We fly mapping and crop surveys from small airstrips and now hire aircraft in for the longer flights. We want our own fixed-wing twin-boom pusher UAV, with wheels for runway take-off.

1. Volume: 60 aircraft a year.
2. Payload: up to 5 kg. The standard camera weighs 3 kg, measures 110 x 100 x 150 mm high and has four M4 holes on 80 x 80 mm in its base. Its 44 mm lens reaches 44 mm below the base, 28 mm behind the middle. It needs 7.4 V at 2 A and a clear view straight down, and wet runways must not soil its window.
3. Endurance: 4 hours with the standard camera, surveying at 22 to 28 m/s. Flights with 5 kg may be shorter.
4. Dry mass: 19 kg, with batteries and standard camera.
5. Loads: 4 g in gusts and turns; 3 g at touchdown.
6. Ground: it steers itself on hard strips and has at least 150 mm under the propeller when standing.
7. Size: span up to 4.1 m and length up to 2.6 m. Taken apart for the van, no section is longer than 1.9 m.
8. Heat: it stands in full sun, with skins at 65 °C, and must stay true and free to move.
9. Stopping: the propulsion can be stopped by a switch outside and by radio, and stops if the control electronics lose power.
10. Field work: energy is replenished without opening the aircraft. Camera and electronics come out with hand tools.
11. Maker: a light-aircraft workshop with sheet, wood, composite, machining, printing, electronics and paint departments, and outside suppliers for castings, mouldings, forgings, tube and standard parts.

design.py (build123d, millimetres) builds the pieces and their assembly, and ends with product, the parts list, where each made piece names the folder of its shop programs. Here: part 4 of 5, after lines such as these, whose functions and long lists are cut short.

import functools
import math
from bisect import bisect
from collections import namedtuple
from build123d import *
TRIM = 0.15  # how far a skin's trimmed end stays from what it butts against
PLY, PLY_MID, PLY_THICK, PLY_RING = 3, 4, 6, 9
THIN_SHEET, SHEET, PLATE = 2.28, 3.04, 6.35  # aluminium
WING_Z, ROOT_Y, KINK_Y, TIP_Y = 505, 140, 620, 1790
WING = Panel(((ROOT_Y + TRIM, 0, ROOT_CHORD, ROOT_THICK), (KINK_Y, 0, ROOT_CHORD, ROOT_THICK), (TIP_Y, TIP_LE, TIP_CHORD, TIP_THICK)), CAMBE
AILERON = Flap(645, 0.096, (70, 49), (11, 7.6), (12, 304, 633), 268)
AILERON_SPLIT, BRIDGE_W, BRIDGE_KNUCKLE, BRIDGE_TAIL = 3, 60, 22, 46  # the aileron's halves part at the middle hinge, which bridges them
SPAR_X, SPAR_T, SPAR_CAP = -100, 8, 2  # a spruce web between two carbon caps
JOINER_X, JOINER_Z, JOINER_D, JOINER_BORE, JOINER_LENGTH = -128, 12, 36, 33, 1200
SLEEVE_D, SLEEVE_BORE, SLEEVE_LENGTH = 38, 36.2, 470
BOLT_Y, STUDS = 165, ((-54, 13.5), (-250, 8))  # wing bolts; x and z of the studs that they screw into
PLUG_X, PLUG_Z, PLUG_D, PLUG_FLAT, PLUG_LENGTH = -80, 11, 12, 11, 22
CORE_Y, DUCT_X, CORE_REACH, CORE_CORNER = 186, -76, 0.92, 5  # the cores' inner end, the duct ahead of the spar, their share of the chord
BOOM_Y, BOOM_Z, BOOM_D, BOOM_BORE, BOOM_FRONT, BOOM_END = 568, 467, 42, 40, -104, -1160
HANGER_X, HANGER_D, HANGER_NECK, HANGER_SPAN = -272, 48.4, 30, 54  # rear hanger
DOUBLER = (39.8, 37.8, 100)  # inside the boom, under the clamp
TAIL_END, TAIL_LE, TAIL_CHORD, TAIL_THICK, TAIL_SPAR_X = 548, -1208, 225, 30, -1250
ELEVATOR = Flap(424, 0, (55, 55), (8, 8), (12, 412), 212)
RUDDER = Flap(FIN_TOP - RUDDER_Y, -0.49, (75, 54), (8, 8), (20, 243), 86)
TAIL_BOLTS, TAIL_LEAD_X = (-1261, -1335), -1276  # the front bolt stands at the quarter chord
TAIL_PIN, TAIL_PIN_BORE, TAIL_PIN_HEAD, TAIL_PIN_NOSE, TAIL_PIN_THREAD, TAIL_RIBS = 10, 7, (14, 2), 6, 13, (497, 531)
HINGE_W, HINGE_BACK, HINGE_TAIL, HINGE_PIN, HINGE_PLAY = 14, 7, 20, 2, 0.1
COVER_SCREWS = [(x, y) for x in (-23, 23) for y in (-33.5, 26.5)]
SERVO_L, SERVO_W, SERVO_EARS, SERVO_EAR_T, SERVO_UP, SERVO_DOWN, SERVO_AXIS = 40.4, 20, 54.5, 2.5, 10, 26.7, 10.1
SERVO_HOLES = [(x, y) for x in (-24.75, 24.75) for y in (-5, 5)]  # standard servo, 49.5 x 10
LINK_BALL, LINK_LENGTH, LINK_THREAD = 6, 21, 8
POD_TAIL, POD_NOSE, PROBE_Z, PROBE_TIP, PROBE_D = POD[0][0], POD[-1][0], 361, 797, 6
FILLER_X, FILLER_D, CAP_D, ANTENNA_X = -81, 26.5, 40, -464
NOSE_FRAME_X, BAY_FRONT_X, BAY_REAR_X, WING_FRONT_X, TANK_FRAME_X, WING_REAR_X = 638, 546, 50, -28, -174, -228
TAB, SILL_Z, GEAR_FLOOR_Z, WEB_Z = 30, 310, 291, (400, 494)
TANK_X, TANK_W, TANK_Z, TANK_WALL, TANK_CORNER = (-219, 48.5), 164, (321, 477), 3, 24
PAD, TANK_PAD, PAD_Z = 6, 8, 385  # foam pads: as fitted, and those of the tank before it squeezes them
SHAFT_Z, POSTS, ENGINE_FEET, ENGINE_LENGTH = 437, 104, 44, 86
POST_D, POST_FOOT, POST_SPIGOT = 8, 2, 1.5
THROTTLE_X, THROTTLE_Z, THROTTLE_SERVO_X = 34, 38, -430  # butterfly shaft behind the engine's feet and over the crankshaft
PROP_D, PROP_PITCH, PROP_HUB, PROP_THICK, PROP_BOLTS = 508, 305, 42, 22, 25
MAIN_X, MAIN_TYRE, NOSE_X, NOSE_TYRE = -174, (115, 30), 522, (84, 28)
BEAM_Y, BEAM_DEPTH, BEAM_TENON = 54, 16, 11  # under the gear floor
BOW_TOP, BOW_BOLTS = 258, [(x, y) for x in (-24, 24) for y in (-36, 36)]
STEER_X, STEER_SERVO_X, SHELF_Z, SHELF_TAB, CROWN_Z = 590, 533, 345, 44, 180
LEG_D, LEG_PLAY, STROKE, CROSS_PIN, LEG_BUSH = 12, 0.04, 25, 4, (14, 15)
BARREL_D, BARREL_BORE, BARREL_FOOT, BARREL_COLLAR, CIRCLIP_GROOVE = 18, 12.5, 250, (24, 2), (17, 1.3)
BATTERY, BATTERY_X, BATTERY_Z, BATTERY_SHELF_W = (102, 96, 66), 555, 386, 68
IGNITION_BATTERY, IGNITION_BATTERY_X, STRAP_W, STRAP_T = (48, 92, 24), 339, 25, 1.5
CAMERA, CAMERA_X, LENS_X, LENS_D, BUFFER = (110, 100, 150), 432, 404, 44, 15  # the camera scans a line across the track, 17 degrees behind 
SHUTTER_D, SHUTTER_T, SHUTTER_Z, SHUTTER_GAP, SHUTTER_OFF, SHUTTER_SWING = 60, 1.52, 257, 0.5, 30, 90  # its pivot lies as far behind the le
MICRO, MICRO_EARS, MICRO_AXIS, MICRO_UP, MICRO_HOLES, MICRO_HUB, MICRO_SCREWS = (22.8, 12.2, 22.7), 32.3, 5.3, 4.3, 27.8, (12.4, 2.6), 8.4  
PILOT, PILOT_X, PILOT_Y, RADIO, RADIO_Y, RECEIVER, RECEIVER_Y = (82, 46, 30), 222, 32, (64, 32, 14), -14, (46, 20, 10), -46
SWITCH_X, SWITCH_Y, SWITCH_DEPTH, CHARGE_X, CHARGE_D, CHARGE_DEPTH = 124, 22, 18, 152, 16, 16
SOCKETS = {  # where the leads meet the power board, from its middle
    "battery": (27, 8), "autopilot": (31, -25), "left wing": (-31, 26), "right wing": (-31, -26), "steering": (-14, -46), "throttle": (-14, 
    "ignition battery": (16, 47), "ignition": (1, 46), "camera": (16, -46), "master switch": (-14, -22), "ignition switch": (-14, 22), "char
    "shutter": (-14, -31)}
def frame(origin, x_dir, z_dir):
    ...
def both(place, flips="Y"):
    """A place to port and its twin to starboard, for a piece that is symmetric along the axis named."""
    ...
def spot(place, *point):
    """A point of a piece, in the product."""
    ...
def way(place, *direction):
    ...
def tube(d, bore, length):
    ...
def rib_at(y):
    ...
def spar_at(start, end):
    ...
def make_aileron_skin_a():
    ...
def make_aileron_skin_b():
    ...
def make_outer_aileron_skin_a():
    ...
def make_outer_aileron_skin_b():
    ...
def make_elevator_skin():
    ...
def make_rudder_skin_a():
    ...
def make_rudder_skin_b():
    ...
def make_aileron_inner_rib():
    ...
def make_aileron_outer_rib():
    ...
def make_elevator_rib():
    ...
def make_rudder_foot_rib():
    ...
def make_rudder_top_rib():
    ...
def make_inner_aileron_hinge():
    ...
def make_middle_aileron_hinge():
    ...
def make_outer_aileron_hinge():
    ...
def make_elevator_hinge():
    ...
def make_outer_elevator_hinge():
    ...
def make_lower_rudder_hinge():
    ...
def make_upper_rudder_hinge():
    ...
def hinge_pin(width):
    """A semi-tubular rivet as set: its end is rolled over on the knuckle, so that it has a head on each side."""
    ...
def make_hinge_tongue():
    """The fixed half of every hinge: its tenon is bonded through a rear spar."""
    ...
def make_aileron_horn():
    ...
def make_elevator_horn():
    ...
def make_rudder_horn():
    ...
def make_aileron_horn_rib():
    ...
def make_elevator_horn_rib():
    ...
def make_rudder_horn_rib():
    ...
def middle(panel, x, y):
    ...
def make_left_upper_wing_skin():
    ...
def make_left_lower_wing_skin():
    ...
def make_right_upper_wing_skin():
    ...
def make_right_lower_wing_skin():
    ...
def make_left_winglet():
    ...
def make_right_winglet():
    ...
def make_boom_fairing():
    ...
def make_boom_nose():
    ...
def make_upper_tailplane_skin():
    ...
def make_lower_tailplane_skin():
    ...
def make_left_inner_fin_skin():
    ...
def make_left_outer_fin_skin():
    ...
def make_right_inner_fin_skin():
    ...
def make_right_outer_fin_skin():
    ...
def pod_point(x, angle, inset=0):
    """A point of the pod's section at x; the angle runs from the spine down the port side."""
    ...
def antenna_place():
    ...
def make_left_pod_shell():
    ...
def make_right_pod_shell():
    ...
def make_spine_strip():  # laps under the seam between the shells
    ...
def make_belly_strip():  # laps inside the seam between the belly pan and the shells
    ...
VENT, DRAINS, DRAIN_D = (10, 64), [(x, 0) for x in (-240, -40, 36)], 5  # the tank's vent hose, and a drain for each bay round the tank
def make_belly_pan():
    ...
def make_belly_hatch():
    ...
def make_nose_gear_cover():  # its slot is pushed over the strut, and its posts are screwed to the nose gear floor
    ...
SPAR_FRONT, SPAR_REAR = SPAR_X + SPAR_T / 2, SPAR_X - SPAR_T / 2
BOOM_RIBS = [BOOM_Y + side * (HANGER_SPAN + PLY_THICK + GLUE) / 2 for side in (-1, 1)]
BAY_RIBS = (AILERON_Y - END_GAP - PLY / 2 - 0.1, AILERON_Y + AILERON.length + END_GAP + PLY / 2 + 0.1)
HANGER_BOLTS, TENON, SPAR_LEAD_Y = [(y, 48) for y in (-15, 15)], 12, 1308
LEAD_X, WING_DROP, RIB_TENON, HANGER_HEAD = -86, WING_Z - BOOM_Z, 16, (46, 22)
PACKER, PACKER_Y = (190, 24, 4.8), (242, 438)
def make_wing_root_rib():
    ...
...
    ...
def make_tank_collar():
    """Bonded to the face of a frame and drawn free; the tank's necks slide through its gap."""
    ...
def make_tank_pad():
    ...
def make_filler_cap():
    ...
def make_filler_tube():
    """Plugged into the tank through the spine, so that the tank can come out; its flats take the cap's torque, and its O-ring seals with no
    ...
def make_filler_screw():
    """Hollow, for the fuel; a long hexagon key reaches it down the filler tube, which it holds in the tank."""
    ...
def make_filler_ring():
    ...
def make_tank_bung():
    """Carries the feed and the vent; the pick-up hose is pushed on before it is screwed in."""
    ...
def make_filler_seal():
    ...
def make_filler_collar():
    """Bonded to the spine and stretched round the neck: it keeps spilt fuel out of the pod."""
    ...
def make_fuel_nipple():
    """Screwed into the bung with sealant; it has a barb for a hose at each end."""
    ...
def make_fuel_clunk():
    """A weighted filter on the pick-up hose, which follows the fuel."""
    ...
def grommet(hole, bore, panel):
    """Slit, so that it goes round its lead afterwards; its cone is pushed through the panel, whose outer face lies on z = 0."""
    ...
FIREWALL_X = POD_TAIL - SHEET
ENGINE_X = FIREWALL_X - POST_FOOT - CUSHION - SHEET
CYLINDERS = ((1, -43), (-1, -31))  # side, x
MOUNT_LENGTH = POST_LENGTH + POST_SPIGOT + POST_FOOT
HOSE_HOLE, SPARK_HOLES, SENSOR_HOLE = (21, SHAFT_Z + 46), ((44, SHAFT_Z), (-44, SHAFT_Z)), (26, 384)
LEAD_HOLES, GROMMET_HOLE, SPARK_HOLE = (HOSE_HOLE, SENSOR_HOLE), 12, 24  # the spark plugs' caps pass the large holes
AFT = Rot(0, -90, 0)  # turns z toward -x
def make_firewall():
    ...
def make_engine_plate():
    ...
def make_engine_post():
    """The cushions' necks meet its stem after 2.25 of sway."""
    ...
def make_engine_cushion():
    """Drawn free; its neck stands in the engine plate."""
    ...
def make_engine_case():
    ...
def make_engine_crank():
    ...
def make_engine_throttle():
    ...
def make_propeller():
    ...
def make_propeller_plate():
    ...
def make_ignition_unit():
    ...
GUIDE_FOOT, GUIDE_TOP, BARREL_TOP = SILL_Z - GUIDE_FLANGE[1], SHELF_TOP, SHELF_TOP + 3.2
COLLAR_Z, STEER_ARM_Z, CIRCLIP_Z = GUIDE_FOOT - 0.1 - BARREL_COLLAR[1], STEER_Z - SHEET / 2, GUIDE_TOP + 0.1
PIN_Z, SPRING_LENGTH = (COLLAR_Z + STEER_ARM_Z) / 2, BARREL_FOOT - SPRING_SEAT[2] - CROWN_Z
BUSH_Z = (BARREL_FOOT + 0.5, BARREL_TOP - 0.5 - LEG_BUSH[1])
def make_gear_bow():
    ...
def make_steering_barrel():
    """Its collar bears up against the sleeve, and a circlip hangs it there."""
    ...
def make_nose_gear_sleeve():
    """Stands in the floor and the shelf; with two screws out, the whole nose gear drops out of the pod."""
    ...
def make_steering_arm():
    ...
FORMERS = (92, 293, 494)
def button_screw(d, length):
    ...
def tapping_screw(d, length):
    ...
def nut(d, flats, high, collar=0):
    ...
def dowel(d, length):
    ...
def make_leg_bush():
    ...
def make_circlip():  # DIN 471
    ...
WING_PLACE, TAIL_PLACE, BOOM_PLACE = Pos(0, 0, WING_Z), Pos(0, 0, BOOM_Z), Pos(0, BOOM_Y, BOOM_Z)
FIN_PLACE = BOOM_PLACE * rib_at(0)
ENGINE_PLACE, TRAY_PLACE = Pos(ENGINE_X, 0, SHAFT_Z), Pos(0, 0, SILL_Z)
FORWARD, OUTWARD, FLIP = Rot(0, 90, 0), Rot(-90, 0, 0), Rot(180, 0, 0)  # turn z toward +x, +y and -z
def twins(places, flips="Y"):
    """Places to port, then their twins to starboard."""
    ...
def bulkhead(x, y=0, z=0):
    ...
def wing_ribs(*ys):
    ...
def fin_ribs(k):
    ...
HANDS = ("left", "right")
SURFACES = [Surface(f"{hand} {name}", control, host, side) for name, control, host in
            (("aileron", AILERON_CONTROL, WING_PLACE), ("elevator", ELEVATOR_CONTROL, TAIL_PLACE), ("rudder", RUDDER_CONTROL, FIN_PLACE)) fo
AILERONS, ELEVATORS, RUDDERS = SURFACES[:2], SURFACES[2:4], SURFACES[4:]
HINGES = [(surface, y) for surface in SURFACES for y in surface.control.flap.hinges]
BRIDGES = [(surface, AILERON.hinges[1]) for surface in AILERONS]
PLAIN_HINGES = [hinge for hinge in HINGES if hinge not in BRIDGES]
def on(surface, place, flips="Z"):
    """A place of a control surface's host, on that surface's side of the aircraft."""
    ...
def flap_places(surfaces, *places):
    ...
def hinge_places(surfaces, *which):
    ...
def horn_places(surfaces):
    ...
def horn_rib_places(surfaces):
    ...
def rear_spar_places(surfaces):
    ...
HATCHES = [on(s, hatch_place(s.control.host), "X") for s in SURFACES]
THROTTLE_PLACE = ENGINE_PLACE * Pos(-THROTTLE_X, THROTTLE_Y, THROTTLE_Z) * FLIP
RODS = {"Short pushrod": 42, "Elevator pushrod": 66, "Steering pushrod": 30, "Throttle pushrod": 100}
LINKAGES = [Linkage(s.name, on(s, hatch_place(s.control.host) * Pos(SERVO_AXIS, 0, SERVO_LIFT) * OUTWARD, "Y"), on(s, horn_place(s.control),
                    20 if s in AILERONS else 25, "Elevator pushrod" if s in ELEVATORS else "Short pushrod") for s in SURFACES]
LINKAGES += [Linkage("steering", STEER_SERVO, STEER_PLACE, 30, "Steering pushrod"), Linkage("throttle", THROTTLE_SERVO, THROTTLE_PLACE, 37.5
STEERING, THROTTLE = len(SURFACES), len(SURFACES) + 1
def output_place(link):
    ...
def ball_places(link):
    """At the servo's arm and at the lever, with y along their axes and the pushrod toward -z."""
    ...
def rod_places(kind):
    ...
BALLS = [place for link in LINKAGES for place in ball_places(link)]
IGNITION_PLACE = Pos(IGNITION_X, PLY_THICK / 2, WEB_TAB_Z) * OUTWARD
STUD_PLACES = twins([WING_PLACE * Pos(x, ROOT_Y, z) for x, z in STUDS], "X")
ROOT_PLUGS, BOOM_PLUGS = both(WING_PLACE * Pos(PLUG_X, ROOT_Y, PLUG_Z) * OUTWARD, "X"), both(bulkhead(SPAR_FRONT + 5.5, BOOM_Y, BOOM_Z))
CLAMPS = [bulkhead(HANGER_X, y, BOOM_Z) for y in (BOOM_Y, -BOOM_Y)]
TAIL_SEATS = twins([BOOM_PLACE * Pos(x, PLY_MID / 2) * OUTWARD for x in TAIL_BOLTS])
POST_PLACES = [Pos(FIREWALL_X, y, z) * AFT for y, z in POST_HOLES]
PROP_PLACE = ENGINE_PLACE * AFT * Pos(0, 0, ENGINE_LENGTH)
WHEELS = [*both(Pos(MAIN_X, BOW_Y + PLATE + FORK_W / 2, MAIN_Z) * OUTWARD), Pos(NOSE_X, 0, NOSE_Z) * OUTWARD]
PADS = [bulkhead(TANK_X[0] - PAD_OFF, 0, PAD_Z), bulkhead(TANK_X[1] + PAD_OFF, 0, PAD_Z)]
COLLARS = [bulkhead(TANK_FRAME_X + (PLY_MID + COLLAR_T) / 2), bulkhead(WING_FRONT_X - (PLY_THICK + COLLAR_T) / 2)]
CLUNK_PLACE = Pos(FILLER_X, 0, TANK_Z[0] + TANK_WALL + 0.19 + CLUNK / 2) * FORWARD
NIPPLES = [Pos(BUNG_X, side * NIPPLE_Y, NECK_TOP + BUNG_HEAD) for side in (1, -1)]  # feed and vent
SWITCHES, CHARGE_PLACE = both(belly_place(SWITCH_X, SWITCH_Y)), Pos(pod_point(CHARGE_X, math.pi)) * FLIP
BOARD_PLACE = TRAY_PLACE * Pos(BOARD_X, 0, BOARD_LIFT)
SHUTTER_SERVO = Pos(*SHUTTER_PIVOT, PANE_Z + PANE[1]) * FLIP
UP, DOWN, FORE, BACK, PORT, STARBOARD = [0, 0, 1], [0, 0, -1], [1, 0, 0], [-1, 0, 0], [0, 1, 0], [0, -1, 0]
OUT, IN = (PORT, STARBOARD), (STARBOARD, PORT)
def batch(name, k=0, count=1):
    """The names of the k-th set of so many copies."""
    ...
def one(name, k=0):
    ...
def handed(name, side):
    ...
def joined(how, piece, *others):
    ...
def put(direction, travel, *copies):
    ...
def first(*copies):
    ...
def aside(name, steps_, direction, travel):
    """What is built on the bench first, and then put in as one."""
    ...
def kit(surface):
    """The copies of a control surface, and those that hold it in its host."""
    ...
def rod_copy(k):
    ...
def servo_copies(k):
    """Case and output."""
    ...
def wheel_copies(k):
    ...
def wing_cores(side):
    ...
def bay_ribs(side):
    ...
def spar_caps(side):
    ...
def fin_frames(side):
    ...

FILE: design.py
def side_joins(side):
    upper, lower, inner, outer = (handed(name, side) for name in ("upper wing skin", "lower wing skin", "inner fin skin", "outer fin skin"))
    root, spar, sleeve, boom_ribs = one("Wing root rib", side), one("Wing spar", side), one("Wing sleeve", side), batch("Boom rib", side, 2)
    sockets, boom, caps = [one(f"{end} wing socket", side) for end in ("Front", "Rear")], one("Boom", side), spar_caps(side)
    in_wing = [root, *boom_ribs, *bay_ribs(side), *wing_cores(side), *batch("Boom bay core", side, 2), *batch("Boom tail core", side, 2), *sockets, one("Aileron spar", side), handed("winglet", side), handed("aileron servo frame", side)]
    strips, fin_spar, fin_cores = [one(f"{face} sleeve strip", side) for face in ("Upper", "Lower")], one("Fin spar", side), [one(name, side) for name in ("Fin core", "Fin root core", "Fin foot core")]
    end_ribs, pins, tip = batch("Tailplane end rib", side, 2), batch("Tailplane pin", side, 2), handed("tailplane tip", side)
    fin_parts = [*fin_frames(side), *fin_cores, fin_spar, one("Rudder spar", side), boom, handed("rudder servo frame", side)]
    in_tailplane = [one(name, side) for name in ("Elevator spar", "Tailplane centre rib")] + [tip, *end_ribs, handed("elevator servo frame", side)]
    return [*joined("glue", upper, lower, caps[0], strips[0], *in_wing), *joined("glue", lower, caps[1], strips[1], *in_wing, one("Boom fairing", side)),
            *joined("glue", spar, *caps, root, *boom_ribs, bay_ribs(side)[1], *wing_cores(side)[5:], one("Front hanger", side), one("Hanger plate", side)),
            *joined("glue", root, *sockets, one("Root plug", side)), *(j for packer in batch("Sleeve packer", side, 2) for j in joined("glue", packer, spar, sleeve)),
            *joined("glue", sleeve, root, *boom_ribs, *strips, one("Sleeve plug", side)), *joined("glue", one("Rear hanger", side), *boom_ribs), [one("Rear hanger", side), boom, "clamp"],
            *joined("glue", outer, inner, *fin_parts), *joined("glue", inner, *fin_parts), [one("Boom doubler", side), boom, "glue"],
            *joined("glue", fin_spar, one("Fin keel", side), *fin_frames(side)[:2], fin_cores[0]), [one("Rudder spar", side), one("Fin root rib", side), "glue"],
            *joined("glue", one("Fin keel", side), boom, *fin_frames(side)[:2]), *joined("glue", one("Boom ferrule", side), boom, one("Boom socket", side)),
            *joined("glue", "Upper tailplane skin-1", *in_tailplane), *joined("glue", "Lower tailplane skin-1", *in_tailplane),
            *joined("glue", "Tailplane spar-1", tip, *end_ribs), *joined("glue", one("Elevator spar", side), *end_ribs), *(j for pin in pins for j in joined("glue", pin, *end_ribs, tip)),
            *joined("glue", one("Pod root rib", side), "Front wing frame-1", "Rear wing frame-1", "Pod sleeve-1", one("Root socket", side), *batch("Wing stud", side, 2)),
            *joined("glue", handed("pod shell", side), *POD_FRAMES, "Tank frame-1", one("Pod root rib", side), "Nose gear shelf-1",
                    "Spine strip-1", "Belly strip-1", "Belly pan-1", "Nose cap-1", "Satellite antenna-1", "Filler collar-1"),
            *joined("glue", one("Gear beam", side), "Gear floor-1", *POD_FRAMES[3:5]), *joined("glue", one("Side web", side), *POD_FRAMES[4:]),
            *([one(f"{at} socket", side), one(f"{at} plug", side), "press"] for at in ("Root", "Boom"))]  # the plugs are mated, and those of the booms latch


POD_FRAMES = ["Nose frame-1", "Bay front frame-1", "Bay rear frame-1", "Front wing frame-1", "Rear wing frame-1", "Tail ring-1"]
SHUTTER_DRIVE = ["Shutter servo case-1", "Shutter servo output-1"]
HATCH_FORMERS, TAIL_CORES = [f"{end} hatch former-1" for end in ("Rear", "Middle", "Front")], [*batch("Tailplane nose core", 0, 3), "Tailplane core-1"]


def surface_steps(surface):
    """A control surface with its hinges, on its rear spar."""
    parts, up = kit(surface), way(on(surface, surface.control.place), 0, 0, 1)
    tongue = on(surface, tongue_place(surface.control, surface.control.flap.hinges[0]))
    ahead, along = way(tongue, 1, 0, 0), way(tongue, 0, 0, 1)
    hinges = [step for block, leaf, pin in zip(parts.blocks, parts.tongues, parts.pins)
              for step in aside(f"hinge {pin}", [first(block), put(ahead, 30, leaf), put(along, 20, pin)], up, 40)]
    down = [-v for v in up]
    return [first(parts.skins[1]), *hinges[:4], *(put(down, 40, skin) for skin in parts.skins[3:]), *hinges[4:], put(up, 40, *parts.ribs),
            put(up, 40, *parts.skins[::2]), put(ahead, 30, parts.spar)]


def servo_steps(k):
    axis = way(LINKAGES[k].case, 0, 0, 1)
    return [put(axis, 60, *servo_copies(k)), put(axis, 30, *batch("Servo screw", k, 4))]


def pushrod_steps(k, direction=None, travel=20):
    ends, axis = ball_places(LINKAGES[k]), way(LINKAGES[k].case, 0, 0, 1)
    links = [put(way(end, 0, 0, 1), 20, *(one(name, 2 * k + n) for name in names)) for n, end in enumerate(ends) for names in (["Lock nut"], ["Link socket", "Link ball"])]
    return [*aside(f"{LINKAGES[k].name} pushrod", [first(rod_copy(k)), *links], direction or axis, travel), put(axis, 20, *batch("Link screw", k, 2))]


def drive_steps(k):
    """Horn, servo and pushrod of a control surface."""
    out = way(HATCHES[k], 0, 0, -1)
    return [put(way(LINKAGES[k].lever, 0, 0, -1), 40, kit(SURFACES[k]).horn), *aside(f"{LINKAGES[k].name} servo", hatch_steps(k), out, 50),
            put(out, 20, *batch("Hatch screw", k, 4)), *pushrod_steps(k)]


def hatch_steps(k):
    return [first(one("Servo hatch", k)), put(way(HATCHES[k], 0, 0, 1), 60, *servo_copies(k)), servo_steps(k)[1]]


def wing_steps(side):
    ribs = [first(one("Rear hanger", side)), *(put(direction, 20, rib) for direction, rib in zip((IN[side], OUT[side]), batch("Boom rib", side, 2)))]
    spar = [first(one("Wing spar", side)), *(put(direction, 20, cap) for direction, cap in zip((UP, DOWN), spar_caps(side))), put(FORE, 30, one("Front hanger", side)),
            put(BACK, 20, one("Hanger plate", side)), put(BACK, 30, *batch("Hanger screw", side, 2)), put(BACK, 20, *batch("Sleeve packer", side, 2)),
            *aside(f"{HANDS[side]} boom ribs", ribs, BACK, 30)]
    root = [first(one("Wing root rib", side)), put(OUT[side], 30, one("Root plug", side))]
    sleeve = [first(one("Wing sleeve", side)), put(OUT[side], 20, one("Sleeve plug", side))]
    return [first(handed("lower wing skin", side)), put(UP, 60, handed("aileron servo frame", side)), *aside(f"{HANDS[side]} spar", spar, UP, 120),
            put(UP, 80, *bay_ribs(side)), *aside(f"{HANDS[side]} root rib", root, UP, 80), put(UP, 80, one("Front wing socket", side), one("Rear wing socket", side)),
            put(UP, 80, *batch("Boom bay core", side, 2), *batch("Boom tail core", side, 2), one("Lower sleeve strip", side)),
            *aside(f"{HANDS[side]} sleeve", sleeve, IN[side], SLEEVE_LENGTH + 10), put(UP, 20, one("Upper sleeve strip", side)), *(put(UP, 80, *wing_cores(side)[k::2]) for k in (0, 1)),
            *aside(AILERONS[side].name, surface_steps(AILERONS[side]), UP, 80),
            put(UP, 80, handed("upper wing skin", side)), put(OUT[side], 30, handed("winglet", side)), *drive_steps(side), put(BACK, 330, one("Boom fairing", side))]


def fin_steps(side):
    along = way(FIN_PLACE * spar_at(*FIN_SPAR_ENDS), 1, 0, 0)
    keel = [first(one("Fin keel", side)), put(DOWN, 20, one("Fin lower rib", side)), put(UP, 20, one("Fin root rib", side)), put(along, 70, one("Fin spar", side)),
            *aside(RUDDERS[side].name, surface_steps(RUDDERS[side]), along, 20)]
    inner = [first(handed("inner fin skin", side)), put(OUT[side], 40, handed("rudder servo frame", side))]
    return [first(handed("outer fin skin", side)), *aside(f"{HANDS[side]} keel", keel, IN[side], 50), put(IN[side], 50, *fin_frames(side)[2:]),
            put(IN[side], 50, one("Fin core", side), one("Fin root core", side), one("Fin foot core", side)), put(FORE, 150, one("Boom", side)),
            *aside(f"{HANDS[side]} inner fin", inner, IN[side], 60), *drive_steps(4 + side), put(FORE, 230, one("Boom doubler", side)),
            put(FORE, 50, one("Boom ferrule", side)), put(FORE, 40, one("Boom socket", side))]


def tail_steps():
    inside_ = [*batch("Tailplane centre rib", 0, 2), *(handed("elevator servo frame", side) for side in (0, 1))]
    spar = [first("Tailplane spar-1"), put(BACK, 20, *batch("Tailplane end rib", 0, 4)), *(put(IN[side], 90, *batch("Tailplane pin", side, 2)) for side in (0, 1))]
    steps_ = [first("Lower tailplane skin-1"), *aside("tailplane spar", spar, UP, 50), put(UP, 50, *inside_), *(put(UP, 50, *TAIL_CORES[k::2]) for k in (0, 1)),
              *(step for s in ELEVATORS for step in aside(s.name, surface_steps(s), UP, 50)), put(UP, 50, "Upper tailplane skin-1")]
    for side in (0, 1):
        steps_ += [put(OUT[side], 45, handed("tailplane tip", side)), *drive_steps(2 + side),
                   *aside(f"{HANDS[side]} fin", fin_steps(side), OUT[side], 60), put(OUT[side], 30, *batch("M4 washer", side, 2)), put(OUT[side], 40, *batch("Tail screw", side, 2))]
    return steps_


def wheel_steps(k):
    out, back = way(WHEELS[k], 0, 0, 1), way(WHEELS[k], 0, 0, -1)
    rings = lambda n: (one("Bearing inner ring", 2 * k + n), one("Bearing outer ring", 2 * k + n))
    return [first(one("Wheel hub", k)), put(out, 40, wheel_copies(k)[1]), put(back, 20, *rings(1)), put(out, 40, one("Bearing spacer", k)), put(out, 20, *rings(0)),
            put(out, 20, one("Axle spacer", 2 * k)), put(back, 20, one("Axle spacer", 2 * k + 1))]


def axle_steps(k, direction, travel):
    out, back = way(WHEELS[k], 0, 0, 1), way(WHEELS[k], 0, 0, -1)
    return [*aside(f"wheel {k + 1}", wheel_steps(k), direction, travel), put(out, 70, one("Axle", k)), put(back, 20, one("M8 washer", k)), put(back, 20, one("M8 nut", k))]


def pod_steps():
    lined = lambda name, direction, copy: [first(name), put(direction, 30, copy)]
    inserts = lambda name, direction, *ks: [first(name), put(direction, 20, *(one("M4 wood insert", k) for k in ks))]
    rib = lambda side: [first(one("Pod root rib", side)), put(IN[side], 50, *batch("Wing stud", side, 2), one("Root socket", side))]
    return [first("Gear floor-1"), put(UP, 20, *batch("M6 wood insert", 0, 4)), put(DOWN, 20, *batch("Gear bearer", 0, 2), *batch("Gear beam", 0, 2)),
            *aside("rear frame", lined("Rear wing frame-1", FORE, "Tank pad-1"), BACK, 30), *aside("tank frame", lined("Tank frame-1", FORE, "Tank collar-1"), UP, 30),
            *aside("front frame", lined("Front wing frame-1", BACK, "Tank collar-2"), FORE, 130), *aside("bay frame", inserts("Bay rear frame-1", BACK, 10, 11), FORE, 30),
            *aside("sill", inserts("Bay sill-1", UP, 6, 7, 8, 9), FORE, 30), put(FORE, 30, "Bay front frame-1"), *aside("nose floor", inserts("Nose gear floor-1", UP, 12, 13), FORE, 30),
            put(FORE, 30, "Nose gear shelf-1"), put(FORE, 30, "Nose frame-1"), put(BACK, 30, *batch("Side web", 0, 2)),
            *aside("tail ring", inserts("Tail ring-1", FORE, *range(6)), BACK, 30), *(step for side in (0, 1) for step in aside(f"{HANDS[side]} root", rib(side), OUT[side], 40)),
            put(PORT, 2 * ROOT_Y + 10, "Pod sleeve-1"), put(BACK, 150, "Battery shelf-1"), put(UP, 20, *batch("Battery cleat", 0, 2)),
            put(UP, 40, "Spine strip-1"), put(DOWN, 80, "Belly strip-1"), put(DOWN, 80, "Belly pan-1"),
            *(put(OUT[side], 170, handed("pod shell", side)) for side in (0, 1)),
            put(FORE, 20, "Nose cap-1"), put(FORE, 90, "Pitot probe-1"), put(way(antenna_place(), 0, 0, 1), 20, "Satellite antenna-1")]


def tank_steps():
    """Through the hatch of the closed pod."""
    bung = [first("Tank bung-1"), put(UP, 25, *batch("Fuel nipple", 0, 2)), put(DOWN, 30, "Filler seal-2")]
    tank = [first("Fuel tank-1"), put(UP, 20, "Filler boss-1", "Bung boss-1"), {"put": ["Fuel clunk-1"], "path": [[BUNG_X - FILLER_X, 0, 20], [0, 0, 180]]}, *aside("bung", bung, UP, 30)]
    return [{"group": "tank", "steps": tank}, {"put": ["@tank"], "path": [[313, 0, 0], [0, 0, -280]]},
            {"group": "tank bar", "steps": [first("Tank bar-1"), put(BACK, 20, "Tank pad-2")]},
            {"put": ["@tank bar"], "turn": {"at": [BAR_X, BAR[0] / 2, PAD_Z], "axis": UP, "angle": 55}, "path": [[60, -45, 0], [0, 0, -180]]},
            *({"put": [copy], "path": [[70, 0, 0], [0, 60 if side else -60, 0], [0, 0, -160]]} for side in (0, 1) for copy in (batch("M4 washer", 7, 2)[side], one("Bar screw", side))),
            *aside("filler", [first("Filler tube-1"), put(DOWN, 20, "Filler ring-1")], UP, 100), put(UP, 110, "Filler screw-1"),
            put(UP, 20, "Filler collar-1"), put(UP, 20, "Filler seal-1"), put(UP, 20, "Filler cap-1")]


def nose_gear_steps():
    """From outside the closed pod."""
    barrel = [first("Steering barrel-1"), put(DOWN, 20, "Leg bush-1"), put(UP, 20, "Leg bush-2"), put(DOWN, 60, "Steering arm-1")]
    gear = [first("Nose leg-1"), put(DOWN, 30, "Fork crown-1"), put(PORT, 50, "Crown pin-1"), put(UP, 190, "Nose spring-1"), put(UP, 120, "Spring seat-1"),
            *(put(OUT[side], 20, *copies) for side in (0, 1) for copies in ([one("Fork blade", side)], batch("Fork screw with thread lock", side, 2))),
            *aside("barrel", barrel, UP, 120), put(FORE, 40, "Cross pin-1"), put(UP, 60, "Nose gear sleeve-1"), put(UP, 20, "Circlip-1")]
    pushrod, _, screws = pushrod_steps(STEERING)
    return [*aside("nose gear", gear, DOWN, 110), put(DOWN, 60, *batch("Sleeve screw", 0, 2)),
            {"put": servo_copies(STEERING), "path": [[0, 0, -28], [-70, 0, 0], [0, 0, -70]]}, servo_steps(STEERING)[1],
            pushrod, {"put": ["@steering pushrod"], "path": [[0, 0, -1], [-80, 0, 0], [0, 0, -50]]}, screws,
            {"put": ["Nose gear cover-1"], "path": [[0, 0, -18], [0, 0, -40], [60, 0, 0]]}, put(DOWN, 40, *batch("Cover screw", 0, 2))]


def engine_steps():
    wall = [first("Firewall-1"), put(BACK, 20, *batch("Grommet", 0, 2), *batch("Spark lead grommet", 0, 2)), put(BACK, 30, *batch("Engine post", 0, 4)), put(FORE, 20, *batch("Post screw with thread lock", 0, 4))]
    engine = [first("Engine case-1", "Engine crank-1", "Engine throttle-1"), put(FORE, 20, "Engine plate-1"), put(FORE, 20, *batch("Engine screw with thread lock", 0, 4))]
    web = [first("Engine web-1"), *servo_steps(THROTTLE), put(PORT, 40, "Ignition unit-1"), put(PORT, 30, *batch("Servo screw", 16, 2)), put(PORT, 20, "Web bracket-1"),
           put(STARBOARD, 20, *batch("M4 washer", 6, 2)), put(STARBOARD, 30, *batch("Web screw", 0, 2)), *pushrod_steps(THROTTLE)[:2], put(STARBOARD, 20, "Link screw-15"),
           *aside("firewall", wall, BACK, 80), put(BACK, 20, *batch("Bracket screw", 0, 2))]
    return [*aside("engine web", web, BACK, 300), put(BACK, 30, *batch("Firewall screw", 0, 6)), put(BACK, 30, *batch("Engine cushion", 0, 4)), *aside("engine", engine, BACK, 60),
            put(BACK, 20, *batch("Engine cushion", 1, 4)), put(BACK, 10, *batch("Cushion cap", 0, 4)), put(BACK, 15, *batch("Post screw with thread lock", 1, 4))]


def tray_steps():
    hatch = [first("Belly hatch-1"), *(put(way(place, 0, 0, z), 30, one(name, k)) for k, place in enumerate(SWITCHES) for z, name in ((-1, "Toggle switch"), (1, "Switch nut"))),
             put(UP, 30, "Charge socket-1"), put(DOWN, 20, "Charge socket nut-1"), put(UP, 20, "Window bezel-1"), put(UP, 20, "Camera window-1"),
             put(UP, 30, *SHUTTER_DRIVE), put(UP, 30, *batch("Shutter servo screw", 0, 2)), put(DOWN, 20, "Shutter-1"), put(DOWN, 20, *batch("Shutter screw", 0, 2))]
    camera = [first("Survey camera-1"), *(put(DOWN, 20, *(one(f"Buffer {part}", k) for part in ("stud", "rubber", "nut"))) for k in range(4))]
    return [first("Equipment tray-1"), put(UP, 20, *batch("Board spacer", 0, 4)), put(UP, 20, "Power board-1"), put(UP, 30, *batch("Board screw", 0, 4)),
            put(DOWN, 20, *batch("M3 nut", 0, 4)), put(UP, 20, "Autopilot pad-1", "Receiver-1", "Ignition battery-1"), put(UP, 20, "Autopilot-1"),
            {"put": ["Ignition battery strap-1"], "in_place": "threaded"}, put(UP, 130, "Data radio-1"), put(DOWN, 30, *HATCH_FORMERS), *aside("hatch", hatch, DOWN, 90),
            *aside("camera", camera, UP, 60), put(DOWN, 60, *batch("M4 washer", 2, 4)), put(DOWN, 60, *batch("Camera screw", 0, 4))]


def lead(d, finish, *corners):
    """A cable or hose along straight runs, with its corners rounded."""
    corners = [Vector(p) for p in corners]
    runs = [b - a for a, b in zip(corners, corners[1:])]
    path = [(corners[0], runs[0])]
    for k, (corner, a, b) in enumerate(zip(corners[1:], runs, runs[1:])):
        cut = min(4 * d * math.tan(math.radians(a.get_angle(b)) / 2) + 1, a.length * (0.48 if k else 0.95), b.length * (0.48 if k < len(runs) - 2 else 0.95))
        path += [(corner - a.normalized() * cut, a), (corner + b.normalized() * cut, b)]
    path.append((corners[-1], runs[-1]))
    return {"d": d, "finish": finish, "through": [["airframe", [round(v, 2) for v in p], [round(v, 4) for v in run.normalized()]] for p, run in path]}


def servo_lead(*corners):
    """Earth, supply and pulse as three cores bundled in a triangle."""
    through, cores = lead(3, None, *corners)["through"], {finish: [] for finish in ("brown rubber", "red rubber", "orange rubber")}
    before = Vector(through[0][2])
    across = Plane((0, 0, 0), z_dir=before).x_dir
    for body, point, heading in through:
        run = Vector(heading)
        across, before = across - (before + run) * across.dot(run) / (1 + before.dot(run)), run
        for k, core in enumerate(cores.values()):
            core.append([body, [round(v, 2) for v in Vector(point) + across.rotate(Axis((0, 0, 0), run), 120 * k) * 0.8], heading])
    return [{"d": 1.3, "finish": finish, "through": core} for finish, core in cores.items()]


def from_board(socket, rise, shift=0):
    """Up from a socket of the power board."""
    x, y = SOCKETS[socket]
    return [spot(BOARD_PLACE, x, y + shift, z) for z in (1.6, rise)]


def bight(socket, rise, reach, y, z):
    """From the power board forward, up and aft again: slack to lower the tray and pull the plug."""
    start, top = from_board(socket, rise)
    return [start, top, (reach, y, top[2]), (reach, y, z)]


def to_servo(k, end=1, reach=14):
    """Into an end of a servo's case."""
    return [spot(LINKAGES[k].case, end * (SERVO_L / 2 + run) - SERVO_AXIS, 0, 5 - SERVO_DOWN) for run in (reach, 0)]


def side_leads(side):
    m = lambda *points: [(x, -y if side else y, z) for x, y, z in points]
    plug, lead_z = (PLUG_X, ROOT_Y + PLUG_LENGTH - 4, WING_Z + PLUG_Z), lambda x, y: WING_Z + middle(WING, x, y)
    boom, tail_y, socket_x = SPAR_FRONT + 5.5, BOOM_Y - 6, SPAR_FRONT + 5.5 - PLUG_LENGTH
    fin = lambda at, inboard: (at[0], BOOM_Y - inboard, BOOM_Z + at[1])
    round_tenon = lambda y, z: [(-1185, tail_y, BOOM_Z + z), fin((-1212, y), 9.5), fin((-1244, y), 10)]
    return [lead(5, "black rubber", *bight(f"{HANDS[side]} wing", 110, 215, -40 if side else 40, 505), *m((PLUG_X, 40, WING_Z + PLUG_Z), (PLUG_X, ROOT_Y - PLUG_LENGTH, WING_Z + PLUG_Z))),
            *servo_lead(*m((plug[0] - 2, *plug[1:]), (LEAD_X - 1, CORE_Y, plug[2]), (LEAD_X, KINK_Y, lead_z(LEAD_X, KINK_Y)),
                                          (LEAD_X, SPAR_LEAD_Y, lead_z(SPAR_X, SPAR_LEAD_Y)), (SPAR_REAR - 6, SPAR_LEAD_Y, lead_z(SPAR_X, SPAR_LEAD_Y))), to_servo(side)[1]),
            lead(3.5, "black rubber", *m((plug[0] + 0.5, *plug[1:]), (plug[0] - 0.5, BOOM_Y, plug[2]), (-30, BOOM_Y, WING_Z + 10),
                                         (-30, BOOM_Y, BOOM_Z), (boom + PLUG_LENGTH - 4, BOOM_Y, BOOM_Z))),
            *servo_lead(*m((socket_x, BOOM_Y, BOOM_Z - 1.5), (-200, BOOM_Y, BOOM_Z - 4), (BOOM_END + 120, tail_y, BOOM_Z - 4), *round_tenon(-26, -8), fin((TAIL_LEAD_X, -20), 5),
                           fin((TAIL_LEAD_X, 0), 5), (TAIL_LEAD_X, TAIL_RIBS[0] - 4, BOOM_Z), (-1261, TAIL_CORE_END - 14, BOOM_Z)), *to_servo(2 + side, 1, 15)),
            *servo_lead(*m((socket_x, BOOM_Y, BOOM_Z + 1.5), (-200, BOOM_Y, BOOM_Z + 4), (BOOM_END + 120, tail_y, BOOM_Z + 5), *round_tenon(-21, -2), fin((-1248, 4), 6),
                           fin((-1266, 11), 5), fin((-1264, 28), 3)), *to_servo(4 + side, 1, 14))]


def pod_leads():
    pilot_top, small_top, camera_rear = SILL_Z + PAD + PILOT[2], SILL_Z + IGNITION_BATTERY[2], CAMERA_X - CAMERA[0] / 2
    battery_x, battery_z = BATTERY_X - BATTERY[0] / 2 + 16, BATTERY_Z + 14
    unit_front, unit_rear, unit_y, ring = IGNITION_X + IGNITION[0] / 2, IGNITION_X - IGNITION[0] / 2, 14, POD_TAIL + PLY_RING
    feed, vent = NIPPLES
    leads = [lead(3.5, finish, (battery_x + shift, -BATTERY[1] / 2, battery_z), (battery_x + shift, -74 - shift, battery_z), (420, -74 - shift, battery_z), (330, -74 - shift, 470),
                  (250, -60 - shift, battery_z), *from_board("battery", 62, -shift)[::-1]) for finish, shift in (("red rubber", -3.6), ("black rubber", 3.6))]
    leads += [lead(2, finish, (IGNITION_BATTERY_X - 12, 36 + shift, small_top), (IGNITION_BATTERY_X - 12, 36 + shift, small_top + 22), (280, 54 + shift, small_top + 22),
                   (190, 54 + shift, small_top + 22), *from_board("ignition battery", 38, shift)[::-1]) for finish, shift in (("red rubber", 1.3), ("black rubber", -1.3))]
    leads += [lead(3, "black rubber", spot(place, 0, 0, -depth), spot(BOARD_PLACE, *SOCKETS[name], -24), spot(BOARD_PLACE, *SOCKETS[name], 0))
              for place, depth, name in ((SWITCHES[0], SWITCH_DEPTH, "ignition switch"), (SWITCHES[1], SWITCH_DEPTH, "master switch"), (CHARGE_PLACE, CHARGE_DEPTH, "charge"))]
    leads += [lead(2.5, "clear rubber", (NOSE_FRAME_X - 6, 0, PROBE_Z + shift), (NOSE_FRAME_X - 20, 0, PROBE_Z + shift), (STEER_X + 10, 44, 364 + shift), (BAY_FRONT_X, 60, 370 + shift),
                   (510, 66, 374 + shift), (420, 66, 380 + shift), (330, 66, 470 + shift), (PILOT_X + 30 - shift, PILOT_Y + 10, 390 + shift), (PILOT_X + 30 - shift, PILOT_Y + 10, pilot_top))
              for shift in (-1.5, 1.5)]
    leads += [lead(4, "grey rubber", *from_board("autopilot", 70), (PILOT_X - 26, PILOT_Y - 10, SILL_Z + 78), (PILOT_X - 26, PILOT_Y - 10, pilot_top)),
              lead(3, "black rubber", *from_board("camera", 85), (camera_rear - 80, -36, SILL_Z + 115), (camera_rear, -36, SILL_Z + 115)),
              lead(2, "grey rubber", (PILOT_X + 30, PILOT_Y - 10, pilot_top), (PILOT_X + 30, PILOT_Y - 10, pilot_top + 14), (camera_rear, PILOT_Y - 10, pilot_top + 14)),
              *(lead(2, "grey rubber", (x, PILOT_Y - 14, pilot_top), (x, PILOT_Y - 14, pilot_top + 14), (x, y, pilot_top + 14), (x, y, SILL_Z + size[2]))
                for x, y, size in ((PILOT_X + 12, RADIO_Y, RADIO), (PILOT_X + 4, RECEIVER_Y, RECEIVER))),
              *servo_lead(*(spot(BOARD_PLACE, *SOCKETS["shutter"], z) for z in (0, -30)), (CHARGE_X + 40, -SHUTTER_OFF, 284), (FORMERS[1] + 8, SHUTTER_OFF, 284),
                          *(spot(SHUTTER_SERVO, -MICRO[0] / 2 - MICRO_AXIS - run, 0, -14) for run in (20, 0))),
              *servo_lead(*from_board("steering", 125), (200, -88, SILL_Z + 133), (300, -88, 345), (500, -70, 335), *to_servo(STEERING, -1, 30)),
              *servo_lead(*bight("throttle", 95, 240, 30, 488), (-255, 30, 488), (-275, 52, 390), (-335, 52, 390), (-345, 40, 470), *to_servo(THROTTLE, -1, 24)),
              lead(3, "red rubber", *bight("ignition", 80, 262, 23, 485), (-242, 23, 485), (-246, 34, 380), (-278, 30, 380), (unit_front + 28, unit_y, WEB_TAB_Z + 14), (unit_front, unit_y, WEB_TAB_Z + 14)),
              lead(3, "black rubber", (PILOT_X - 10, PILOT_Y - 14, pilot_top), (PILOT_X - 10, PILOT_Y - 14, 430), (290, 0, 430), (290, -24, 488), (-300, -24, 488), (-380, -8, 512),
                   spot(antenna_place(), 0, 0, -24), spot(antenna_place(), 0, 0, -9)),
              lead(5, "yellow rubber", spot(CLUNK_PLACE, 0, 0, CLUNK / 2), spot(CLUNK_PLACE, 0, 0, 40), spot(feed, 0, 0, -120), spot(feed, 0, 0, -NIPPLE_IN)),
              lead(5, "yellow rubber", spot(feed, 0, 0, NIPPLE_OUT), spot(feed, 0, 0, 26), (WING_FRONT_X - 8, 24, 531), (JOINER_X + 24, 28, 546), (JOINER_X - 24, 28, 546), (WING_REAR_X, 30, 524),
                   (-380, 40, 500), (ring + 40, *HOSE_HOLE), (ENGINE_X - THROTTLE_X + 12, *HOSE_HOLE)),
              lead(5, "yellow rubber", spot(vent, 0, 0, NIPPLE_OUT), spot(vent, 0, 0, 40), (VENT[0] + 20, 0, 545), (VENT[0] + 20, 72, 520), (VENT[0], 100, 460), (VENT[0], 100, 335),
                   (*VENT, 300), (*VENT, BOW_TOP - 4)),
              lead(2.5, "black rubber", (unit_rear, unit_y, WEB_TAB_Z - 16), (unit_rear - 25, unit_y, WEB_TAB_Z - 16), (ring + 25, *SENSOR_HOLE), (ENGINE_X - 20, *SENSOR_HOLE),
                   (ENGINE_X + 20 - ENGINE_LENGTH, 0, SHAFT_Z - 46), (ENGINE_X + 20 - ENGINE_LENGTH, 0, SHAFT_Z - 24))]
    for (side, x), (y, z) in zip(CYLINDERS, SPARK_HOLES):
        start = WEB_TAB_Z + 2 + 8 * side
        leads.append(lead(4, "stainless steel", (unit_rear, unit_y, start), (unit_rear - 30, unit_y, start), (ring + 40, y, z), (ENGINE_X + 1, y, z),
                          (ENGINE_X + 1, side * 101, z), (ENGINE_X + x + 20, side * 101, z)))
    return leads


if __name__ == "__main__":
    assembly = Compound(children=[
        Pos() * make_left_pod_shell(),  # Left pod shell-1
        Pos() * make_right_pod_shell(),  # Right pod shell-1
        Pos() * make_belly_pan(),  # Belly pan-1
        Pos() * make_belly_hatch(),  # Belly hatch-1
        Pos() * make_spine_strip(),  # Spine strip-1
        Pos() * make_belly_strip(),  # Belly strip-1
        Pos() * make_nose_gear_cover(),  # Nose gear cover-1
        bulkhead(NOSE_FRAME_X) * make_nose_frame(),  # Nose frame-1
        bulkhead(BAY_FRONT_X) * make_bay_front_frame(),  # Bay front frame-1
        bulkhead(BAY_REAR_X) * make_bay_rear_frame(),  # Bay rear frame-1
        bulkhead(WING_FRONT_X) * make_front_wing_frame(),  # Front wing frame-1
        bulkhead(TANK_FRAME_X) * make_tank_frame(),  # Tank frame-1
        bulkhead(WING_REAR_X) * make_rear_wing_frame(),  # Rear wing frame-1
        bulkhead(TAIL_RING_X) * make_tail_ring(),  # Tail ring-1
        *[rib_at(y) * make_side_web() for y in (SIDE_WEB_Y, -SIDE_WEB_Y)],  # Side web
        *[place * make_pod_root_rib() for place in wing_ribs(ROOT_RIB_Y)],  # Pod root rib
        Pos(0, 0, SILL_Z + PLY_RING / 2) * make_bay_sill(),  # Bay sill-1
        Pos(0, 0, SILL_Z + PLY_RING / 2) * make_nose_gear_floor(),  # Nose gear floor-1
        Pos(0, 0, SHELF_Z + PLY_THICK / 2) * make_nose_gear_shelf(),  # Nose gear shelf-1
        Pos(0, 0, BATTERY_Z - PLY_MID / 2) * make_battery_shelf(),  # Battery shelf-1
        *[Pos(x, 0, BATTERY_Z + PLY_MID / 2) * Rot(0, 0, turn) * make_battery_cleat() for x, turn in zip(BATTERY_ENDS, (180, 0))],  # Battery cleat
        Pos(0, 0, GEAR_FLOOR_Z + PLY_RING / 2) * make_gear_floor(),  # Gear floor-1
        *[place * make_gear_bearer() for place in both(Pos(MAIN_X, BOW_BOLTS[1][1], BOW_TOP))],  # Gear bearer
        *[rib_at(y) * make_gear_beam() for y in (BEAM_Y, -BEAM_Y)],  # Gear beam
        rib_at(0) * make_engine_web(),  # Engine web-1
        Pos() * make_web_bracket(),  # Web bracket-1
        Pos(POD_NOSE, 0, PROBE_Z) * FORWARD * make_nose_cap(),  # Nose cap-1
        Pos(NOSE_FRAME_X - 6, 0, PROBE_Z) * FORWARD * make_pitot_probe(),  # Pitot probe-1
        antenna_place() * make_satellite_antenna(),  # Satellite antenna-1
        WING_PLACE * Pos(JOINER_X, -ROOT_Y, JOINER_Z) * OUTWARD * make_pod_sleeve(),  # Pod sleeve-1
        *[place * make_wing_stud() for place in STUD_PLACES],  # Wing stud
        *[place * root_connector(cable_socket(), -1) for place in ROOT_PLUGS],  # Root socket
        *[place * root_connector(cable_plug(), 1) for place in ROOT_PLUGS],  # Root plug
        *[place * cable_socket() for place in BOOM_PLUGS],  # Boom socket
        *[place * cable_plug() for place in BOOM_PLUGS],  # Boom plug
        Pos() * make_fuel_tank(),  # Fuel tank-1
        *[place * make_tank_pad() for place in PADS],  # Tank pad

        *[place * make_tank_collar() for place in COLLARS],  # Tank collar
        bulkhead(BAR_X + PLY_THICK / 2, 0, PAD_Z) * make_tank_bar(),  # Tank bar-1
        Pos(FILLER_X, 0, TANK_Z[1]) * make_filler_boss(),  # Filler boss-1
        Pos(BUNG_X, 0, TANK_Z[1]) * make_bung_boss(),  # Bung boss-1
        Pos(FILLER_X, 0, FILLER_FOOT) * make_filler_tube(),  # Filler tube-1
        Pos(FILLER_X, 0, FILLER_FOOT + RING_Z) * make_filler_ring(),  # Filler ring-1
        Pos(FILLER_X, 0, FILLER_FOOT + FILLER_FLOOR) * make_filler_screw(),  # Filler screw-1
        Pos(pod_point(FILLER_X, 0)) * make_filler_collar(),  # Filler collar-1
        *[Pos(x, 0, z) * make_filler_seal() for x, z in ((FILLER_X, FILLER_TOP), (BUNG_X, NECK_TOP - SEAL_FITTED))],  # Filler seal
        Pos(FILLER_X, 0, FILLER_TOP + SEAL_FITTED) * make_filler_cap(),  # Filler cap-1
        Pos(BUNG_X, 0, NECK_TOP) * make_tank_bung(),  # Tank bung-1
        *[place * make_fuel_nipple() for place in NIPPLES],  # Fuel nipple
        CLUNK_PLACE * make_fuel_clunk(),  # Fuel clunk-1
        WING_PLACE * make_left_upper_wing_skin(),  # Left upper wing skin-1
        WING_PLACE * make_left_lower_wing_skin(),  # Left lower wing skin-1
        WING_PLACE * make_right_upper_wing_skin(),  # Right upper wing skin-1
        WING_PLACE * make_right_lower_wing_skin(),  # Right lower wing skin-1
        WING_PLACE * Pos(0, TIP_Y + TRIM) * make_left_winglet(),  # Left winglet-1
        WING_PLACE * Pos(0, -TIP_Y - TRIM) * make_right_winglet(),  # Right winglet-1
        *[place * make_wing_spar() for place in both(WING_PLACE * spar_at(*SPAR_ENDS), "Z")],  # Wing spar
        *[place * spar_cap(1) for place in both(WING_PLACE * spar_at(*SPAR_ENDS), "Z")],  # Upper spar cap
        *[place * spar_cap(-1) for place in both(WING_PLACE * spar_at(*SPAR_ENDS), "Z")],  # Lower spar cap
        *[place * make_aileron_spar() for place in rear_spar_places(AILERONS)],  # Aileron spar
        *[place * make_wing_root_rib() for place in wing_ribs(ROOT_Y + PLY_THICK / 2)],  # Wing root rib
        *[WING_PLACE * Pos(0, y) * make_inner_nose_core() for y in (0, -CORE_Y - INNER_NOSE_END)],  # Inner nose core
        *[WING_PLACE * Pos(0, y) * make_inner_wing_core() for y in (0, -CORE_Y - BOOM_BAY_Y)],  # Inner wing core
        *[place * make_boom_bay_core() for place in wing_ribs(*(BOOM_Y + side * (HANGER_SPAN + BAY_CORE_T) / 6 for side in (-1, 1)))],  # Boom bay core
        *[place * make_boom_tail_core() for place in wing_ribs(*(BOOM_Y + side * (HANGER_SPAN + BAY_CORE_T) / 6 for side in (-1, 1)))],  # Boom tail core
        *[place * make_upper_sleeve_strip() for place in both(WING_PLACE * bulkhead(JOINER_X), "Z")],  # Upper sleeve strip
        *[place * make_lower_sleeve_strip() for place in both(WING_PLACE * bulkhead(JOINER_X), "Z")],  # Lower sleeve strip
        WING_PLACE * make_left_nose_core_a(),  # Left nose core a-1
        WING_PLACE * make_right_nose_core_a(),  # Right nose core a-1
        WING_PLACE * make_left_nose_core_b(),  # Left nose core b-1
        WING_PLACE * make_right_nose_core_b(),  # Right nose core b-1
        WING_PLACE * make_left_nose_core_c(),  # Left nose core c-1
        WING_PLACE * make_right_nose_core_c(),  # Right nose core c-1
        WING_PLACE * make_left_wing_core_a(),  # Left wing core a-1
        WING_PLACE * make_right_wing_core_a(),  # Right wing core a-1
        WING_PLACE * make_left_wing_core_b(),  # Left wing core b-1
        WING_PLACE * make_right_wing_core_b(),  # Right wing core b-1
        WING_PLACE * make_left_wing_core_c(),  # Left wing core c-1
        WING_PLACE * make_right_wing_core_c(),  # Right wing core c-1
        *[place * make_boom_rib() for place in wing_ribs(*BOOM_RIBS)],  # Boom rib
        *[place * make_bay_inner_rib() for place in wing_ribs(BAY_RIBS[0])],  # Bay inner rib
        *[place * make_bay_outer_rib() for place in wing_ribs(BAY_RIBS[1])],  # Bay outer rib
        *[place * make_front_wing_socket() for place in both(WING_PLACE * Pos(0, BOLT_Y))],  # Front wing socket
        *[place * make_rear_wing_socket() for place in both(WING_PLACE * Pos(0, BOLT_Y))],  # Rear wing socket
        *[place * make_wing_sleeve() for place in both(WING_PLACE * Pos(JOINER_X, ROOT_Y, JOINER_Z) * OUTWARD)],  # Wing sleeve
        *[place * make_sleeve_packer() for place in twins([WING_PLACE * bulkhead((SPAR_REAR + JOINER_X + SLEEVE_D / 2) / 2, y, JOINER_Z) for y in PACKER_Y], "X")],  # Sleeve packer
        *[place * make_sleeve_plug() for place in both(WING_PLACE * Pos(JOINER_X, (JOINER_LENGTH + PLY_RING + 1) / 2, JOINER_Z) * OUTWARD)],  # Sleeve plug
        WING_PLACE * Pos(JOINER_X, -JOINER_LENGTH / 2, JOINER_Z) * OUTWARD * make_wing_joiner(),  # Wing joiner-1
        *[place * make_front_hanger() for place in twins([bulkhead(SPAR_FRONT + PLATE / 2, BOOM_Y, BOOM_Z)], "X")],  # Front hanger
        *[place * make_hanger_plate() for place in both(bulkhead(SPAR_REAR - THIN_SHEET / 2, BOOM_Y, BOOM_Z + HANGER_BOLTS[0][1]), "X")],  # Hanger plate
        *[place * make_rear_hanger() for place in CLAMPS],  # Rear hanger
        *[place * make_boom_fairing() for place in both(BOOM_PLACE)],  # Boom fairing
        *[place * make_boom_nose() for place in both(BOOM_PLACE)],  # Boom nose
        *[place * make_boom_ferrule() for place in both(bulkhead(SPAR_FRONT, BOOM_Y, BOOM_Z))],  # Boom ferrule
        *[place * make_boom() for place in both(BOOM_PLACE * Pos(BOOM_FRONT, 0) * AFT)],  # Boom
        *[place * Pos(0, 0, -DOUBLER[2] / 2) * tube(*DOUBLER) for place in CLAMPS],  # Boom doubler
        TAIL_PLACE * make_upper_tailplane_skin(),  # Upper tailplane skin-1
        TAIL_PLACE * make_lower_tailplane_skin(),  # Lower tailplane skin-1
        TAIL_PLACE * spar_at(*TAIL_SPAR_ENDS) * make_tailplane_spar(),  # Tailplane spar-1
        *[place * make_elevator_spar() for place in rear_spar_places(ELEVATORS)],  # Elevator spar
        *[place * make_tailplane_centre_rib() for place in both(TAIL_PLACE * rib_at(TAIL_CENTRE_RIB), "Z")],  # Tailplane centre rib
        *[TAIL_PLACE * Pos(0, k * 2 * TAIL_NOSE_END / 3) * make_tailplane_nose_core() for k in (-1, 0, 1)],  # Tailplane nose core
        *[place * make_tailplane_end_rib() for place in twins([TAIL_PLACE * rib_at(y) for y in TAIL_RIBS], "Z")],  # Tailplane end rib
        *[place * Pos(0, 0, -PLY_MID) * make_tailplane_pin() for place in TAIL_SEATS],  # Tailplane pin
        TAIL_PLACE * make_tailplane_core(),  # Tailplane core-1
        TAIL_PLACE * Pos(0, TAIL_END) * make_left_tailplane_tip(),  # Left tailplane tip-1
        TAIL_PLACE * Pos(0, -TAIL_END) * make_right_tailplane_tip(),  # Right tailplane tip-1
        FIN_PLACE * make_left_inner_fin_skin(),  # Left inner fin skin-1
        FIN_PLACE * make_left_outer_fin_skin(),  # Left outer fin skin-1
        both(FIN_PLACE, "Z")[1] * make_right_inner_fin_skin(),  # Right inner fin skin-1
        both(FIN_PLACE, "Z")[1] * make_right_outer_fin_skin(),  # Right outer fin skin-1
        *[place * make_fin_keel() for place in both(FIN_PLACE, "Z")],  # Fin keel
        *[place * make_fin_core() for place in both(FIN_PLACE, "Z")],  # Fin core
        *[place * make_fin_root_core() for place in both(FIN_PLACE, "Z")],  # Fin root core
        *[place * make_fin_foot_core() for place in both(FIN_PLACE, "Z")],  # Fin foot core
        *[place * make_fin_spar() for place in both(FIN_PLACE * spar_at(*FIN_SPAR_ENDS), "Z")],  # Fin spar
        *[place * make_fin_foot_rib() for place in fin_ribs(0)],  # Fin foot rib
        *[place * make_fin_lower_rib() for place in fin_ribs(1)],  # Fin lower rib
        *[place * make_fin_root_rib() for place in fin_ribs(2)],  # Fin root rib
        *[place * make_fin_top_rib() for place in fin_ribs(3)],  # Fin top rib
        *[place * make_rudder_spar() for place in rear_spar_places(RUDDERS)],  # Rudder spar
        *[place * make_aileron_skin_a() for place in flap_places(AILERONS, Pos())],  # Aileron skin a
        *[place * make_aileron_skin_b() for place in flap_places(AILERONS, Pos())],  # Aileron skin b
        *[place * make_outer_aileron_skin_a() for place in flap_places(AILERONS, Pos())],  # Outer aileron skin a
        *[place * make_outer_aileron_skin_b() for place in flap_places(AILERONS, Pos())],  # Outer aileron skin b
        *[place * make_aileron_inner_rib() for place in flap_places(AILERONS, rib_at(PLY / 2))],  # Aileron inner rib
        *[place * make_aileron_outer_rib() for place in flap_places(AILERONS, rib_at(AILERON.length - PLY / 2))],  # Aileron outer rib
        *[place * make_inner_aileron_hinge() for place in hinge_places(AILERONS, 0)],  # Inner aileron hinge
        *[place * make_middle_aileron_hinge() for place in hinge_places(AILERONS, 1)],  # Middle aileron hinge
        *[place * make_outer_aileron_hinge() for place in hinge_places(AILERONS, 2)],  # Outer aileron hinge
        *[place * make_aileron_horn() for place in horn_places(AILERONS)],  # Aileron horn
        *[place * make_aileron_horn_rib() for place in horn_rib_places(AILERONS)],  # Aileron horn rib
        *[place * turn * make_elevator_skin() for place in flap_places(ELEVATORS, Pos()) for turn in (Pos(), Pos(0, ELEVATOR.length) * FLIP)],  # Elevator skin
        *[place * make_elevator_rib() for place in flap_places(ELEVATORS, rib_at(PLY / 2), rib_at(ELEVATOR.length - PLY / 2))],  # Elevator rib
        *[place * make_elevator_hinge() for place in hinge_places(ELEVATORS, 0)],  # Elevator hinge
        *[place * make_outer_elevator_hinge() for place in hinge_places(ELEVATORS, 1)],  # Outer elevator hinge
        *[place * make_elevator_horn() for place in horn_places(ELEVATORS)],  # Elevator horn
        *[place * make_elevator_horn_rib() for place in horn_rib_places(ELEVATORS)],  # Elevator horn rib
        *[place * make_rudder_skin_a() for place in flap_places(RUDDERS, Pos())],  # Rudder skin a
        *[place * make_rudder_skin_b() for place in flap_places(RUDDERS, Pos())],  # Rudder skin b
        *[place * make_rudder_foot_rib() for place in flap_places(RUDDERS, rib_at(PLY / 2))],  # Rudder foot rib
        *[place * make_rudder_top_rib() for place in flap_places(RUDDERS, rib_at(RUDDER.length - PLY / 2))],  # Rudder top rib
        *[place * make_lower_rudder_hinge() for place in hinge_places(RUDDERS, 0)],  # Lower rudder hinge
        *[place * make_upper_rudder_hinge() for place in hinge_places(RUDDERS, 1)],  # Upper rudder hinge
        *[place * make_rudder_horn() for place in horn_places(RUDDERS)],  # Rudder horn
        *[place * make_rudder_horn_rib() for place in horn_rib_places(RUDDERS)],  # Rudder horn rib
        *[on(s, tongue_place(s.control, y)) * make_hinge_tongue() for s, y in HINGES],  # Hinge tongue
        *[on(s, tongue_place(s.control, y)) * hinge_pin(HINGE_W) for s, y in PLAIN_HINGES],  # Hinge pin
        *[on(s, tongue_place(s.control, y)) * hinge_pin(BRIDGE_KNUCKLE) for s, y in BRIDGES],  # Middle hinge pin
        HATCHES[0] * make_left_aileron_servo_frame(),  # Left aileron servo frame-1
        HATCHES[1] * make_right_aileron_servo_frame(),  # Right aileron servo frame-1
        HATCHES[2] * make_left_elevator_servo_frame(),  # Left elevator servo frame-1
        HATCHES[3] * make_right_elevator_servo_frame(),  # Right elevator servo frame-1
        HATCHES[4] * make_left_rudder_servo_frame(),  # Left rudder servo frame-1
        HATCHES[5] * make_right_rudder_servo_frame(),  # Right rudder servo frame-1
        *[place * make_servo_hatch() for place in HATCHES],  # Servo hatch
        *[place * Pos(x, y) * FLIP * tapping_screw(2.2, 6.5) for place in HATCHES for x, y in COVER_SCREWS],  # Hatch screw
        *[link.case * make_servo_case() for link in LINKAGES if link.name != "steering"],  # Servo case
        *[output_place(link) * make_servo_output() for link in LINKAGES if link.name != "steering"],  # Servo output
        STEER_SERVO * make_servo_case(),  # Steering servo case-1
        output_place(LINKAGES[STEERING]) * make_servo_output(),  # Steering servo output-1
        *[place * Pos(0, 0, SERVO_EAR_T) * tapping_screw(2.9, 9.5) for place in [link.case * Pos(x - SERVO_AXIS, y) for link in LINKAGES for x, y in SERVO_HOLES] + [IGNITION_PLACE * Pos(v * (IGNITION[0] / 2 + 5), 0) for v in (-1, 1)]],  # Servo screw
        *[place * make_link_socket() for place in BALLS],  # Link socket
        *[place * make_link_ball() for place in BALLS],  # Link ball
        *[place * Pos(0, 0, -LINK_LENGTH) * FLIP * nut(3, 5.5, 1.5) for place in BALLS],  # Lock nut
        *[place * Pos(0, LINK_BALL / 2) * OUTWARD * button_screw(3, 10) for place in BALLS],  # Link screw
        *[place * rod(RODS["Short pushrod"]) for place in rod_places("Short pushrod")],  # Short pushrod
        *[place * rod(RODS["Elevator pushrod"]) for place in rod_places("Elevator pushrod")],  # Elevator pushrod
        *[place * rod(RODS["Steering pushrod"]) for place in rod_places("Steering pushrod")],  # Steering pushrod
        *[place * rod(RODS["Throttle pushrod"]) for place in rod_places("Throttle pushrod")],  # Throttle pushrod
        bulkhead(POD_TAIL - SHEET / 2) * make_firewall(),  # Firewall-1
        *[Pos(FIREWALL_X, y, z) * AFT * grommet(GROMMET_HOLE, 5, SHEET) for y, z in LEAD_HOLES],  # Grommet
        *[Pos(FIREWALL_X, y, z) * AFT * grommet(SPARK_HOLE, 5, SHEET) for y, z in SPARK_HOLES],  # Spark lead grommet
        *[place * make_engine_post() for place in POST_PLACES],  # Engine post
        *[place * end * make_engine_cushion() for end in (Pos(0, 0, POST_FOOT), Pos(0, 0, MOUNT_LENGTH - POST_FOOT) * FLIP) for place in POST_PLACES],  # Engine cushion
        bulkhead(ENGINE_X + SHEET / 2, 0, SHAFT_Z) * make_engine_plate(),  # Engine plate-1
        ENGINE_PLACE * make_engine_case(),  # Engine case-1
        ENGINE_PLACE * AFT * make_engine_crank(),  # Engine crank-1
        THROTTLE_PLACE * frame((0, 0, 0), (0, 0, -1), (0, 1, 0)) * make_engine_throttle(),  # Engine throttle-1
        IGNITION_PLACE * make_ignition_unit(),  # Ignition unit-1
        PROP_PLACE * make_propeller(),  # Propeller-1
        PROP_PLACE * Pos(0, 0, PROP_THICK + SHEET / 2) * make_propeller_plate(),  # Propeller plate-1
        Pos(MAIN_X, 0) * make_gear_bow(),  # Gear bow-1
        Pos(STEER_X, 0, GUIDE_FOOT) * make_nose_gear_sleeve(),  # Nose gear sleeve-1
        Pos(STEER_X, 0, BARREL_FOOT) * make_steering_barrel(),  # Steering barrel-1
        *[Pos(STEER_X, 0, z) * make_leg_bush() for z in BUSH_Z],  # Leg bush
        Pos(STEER_X, 0, CIRCLIP_Z) * Rot(0, 0, 90) * make_circlip(),  # Circlip-1
        Pos(STEER_X, 0, STEER_ARM_Z) * Rot(0, 0, -90) * make_steering_arm(),  # Steering arm-1
        Pos(STEER_X - 12, 0, PIN_Z) * FORWARD * dowel(CROSS_PIN, 24),  # Cross pin-1
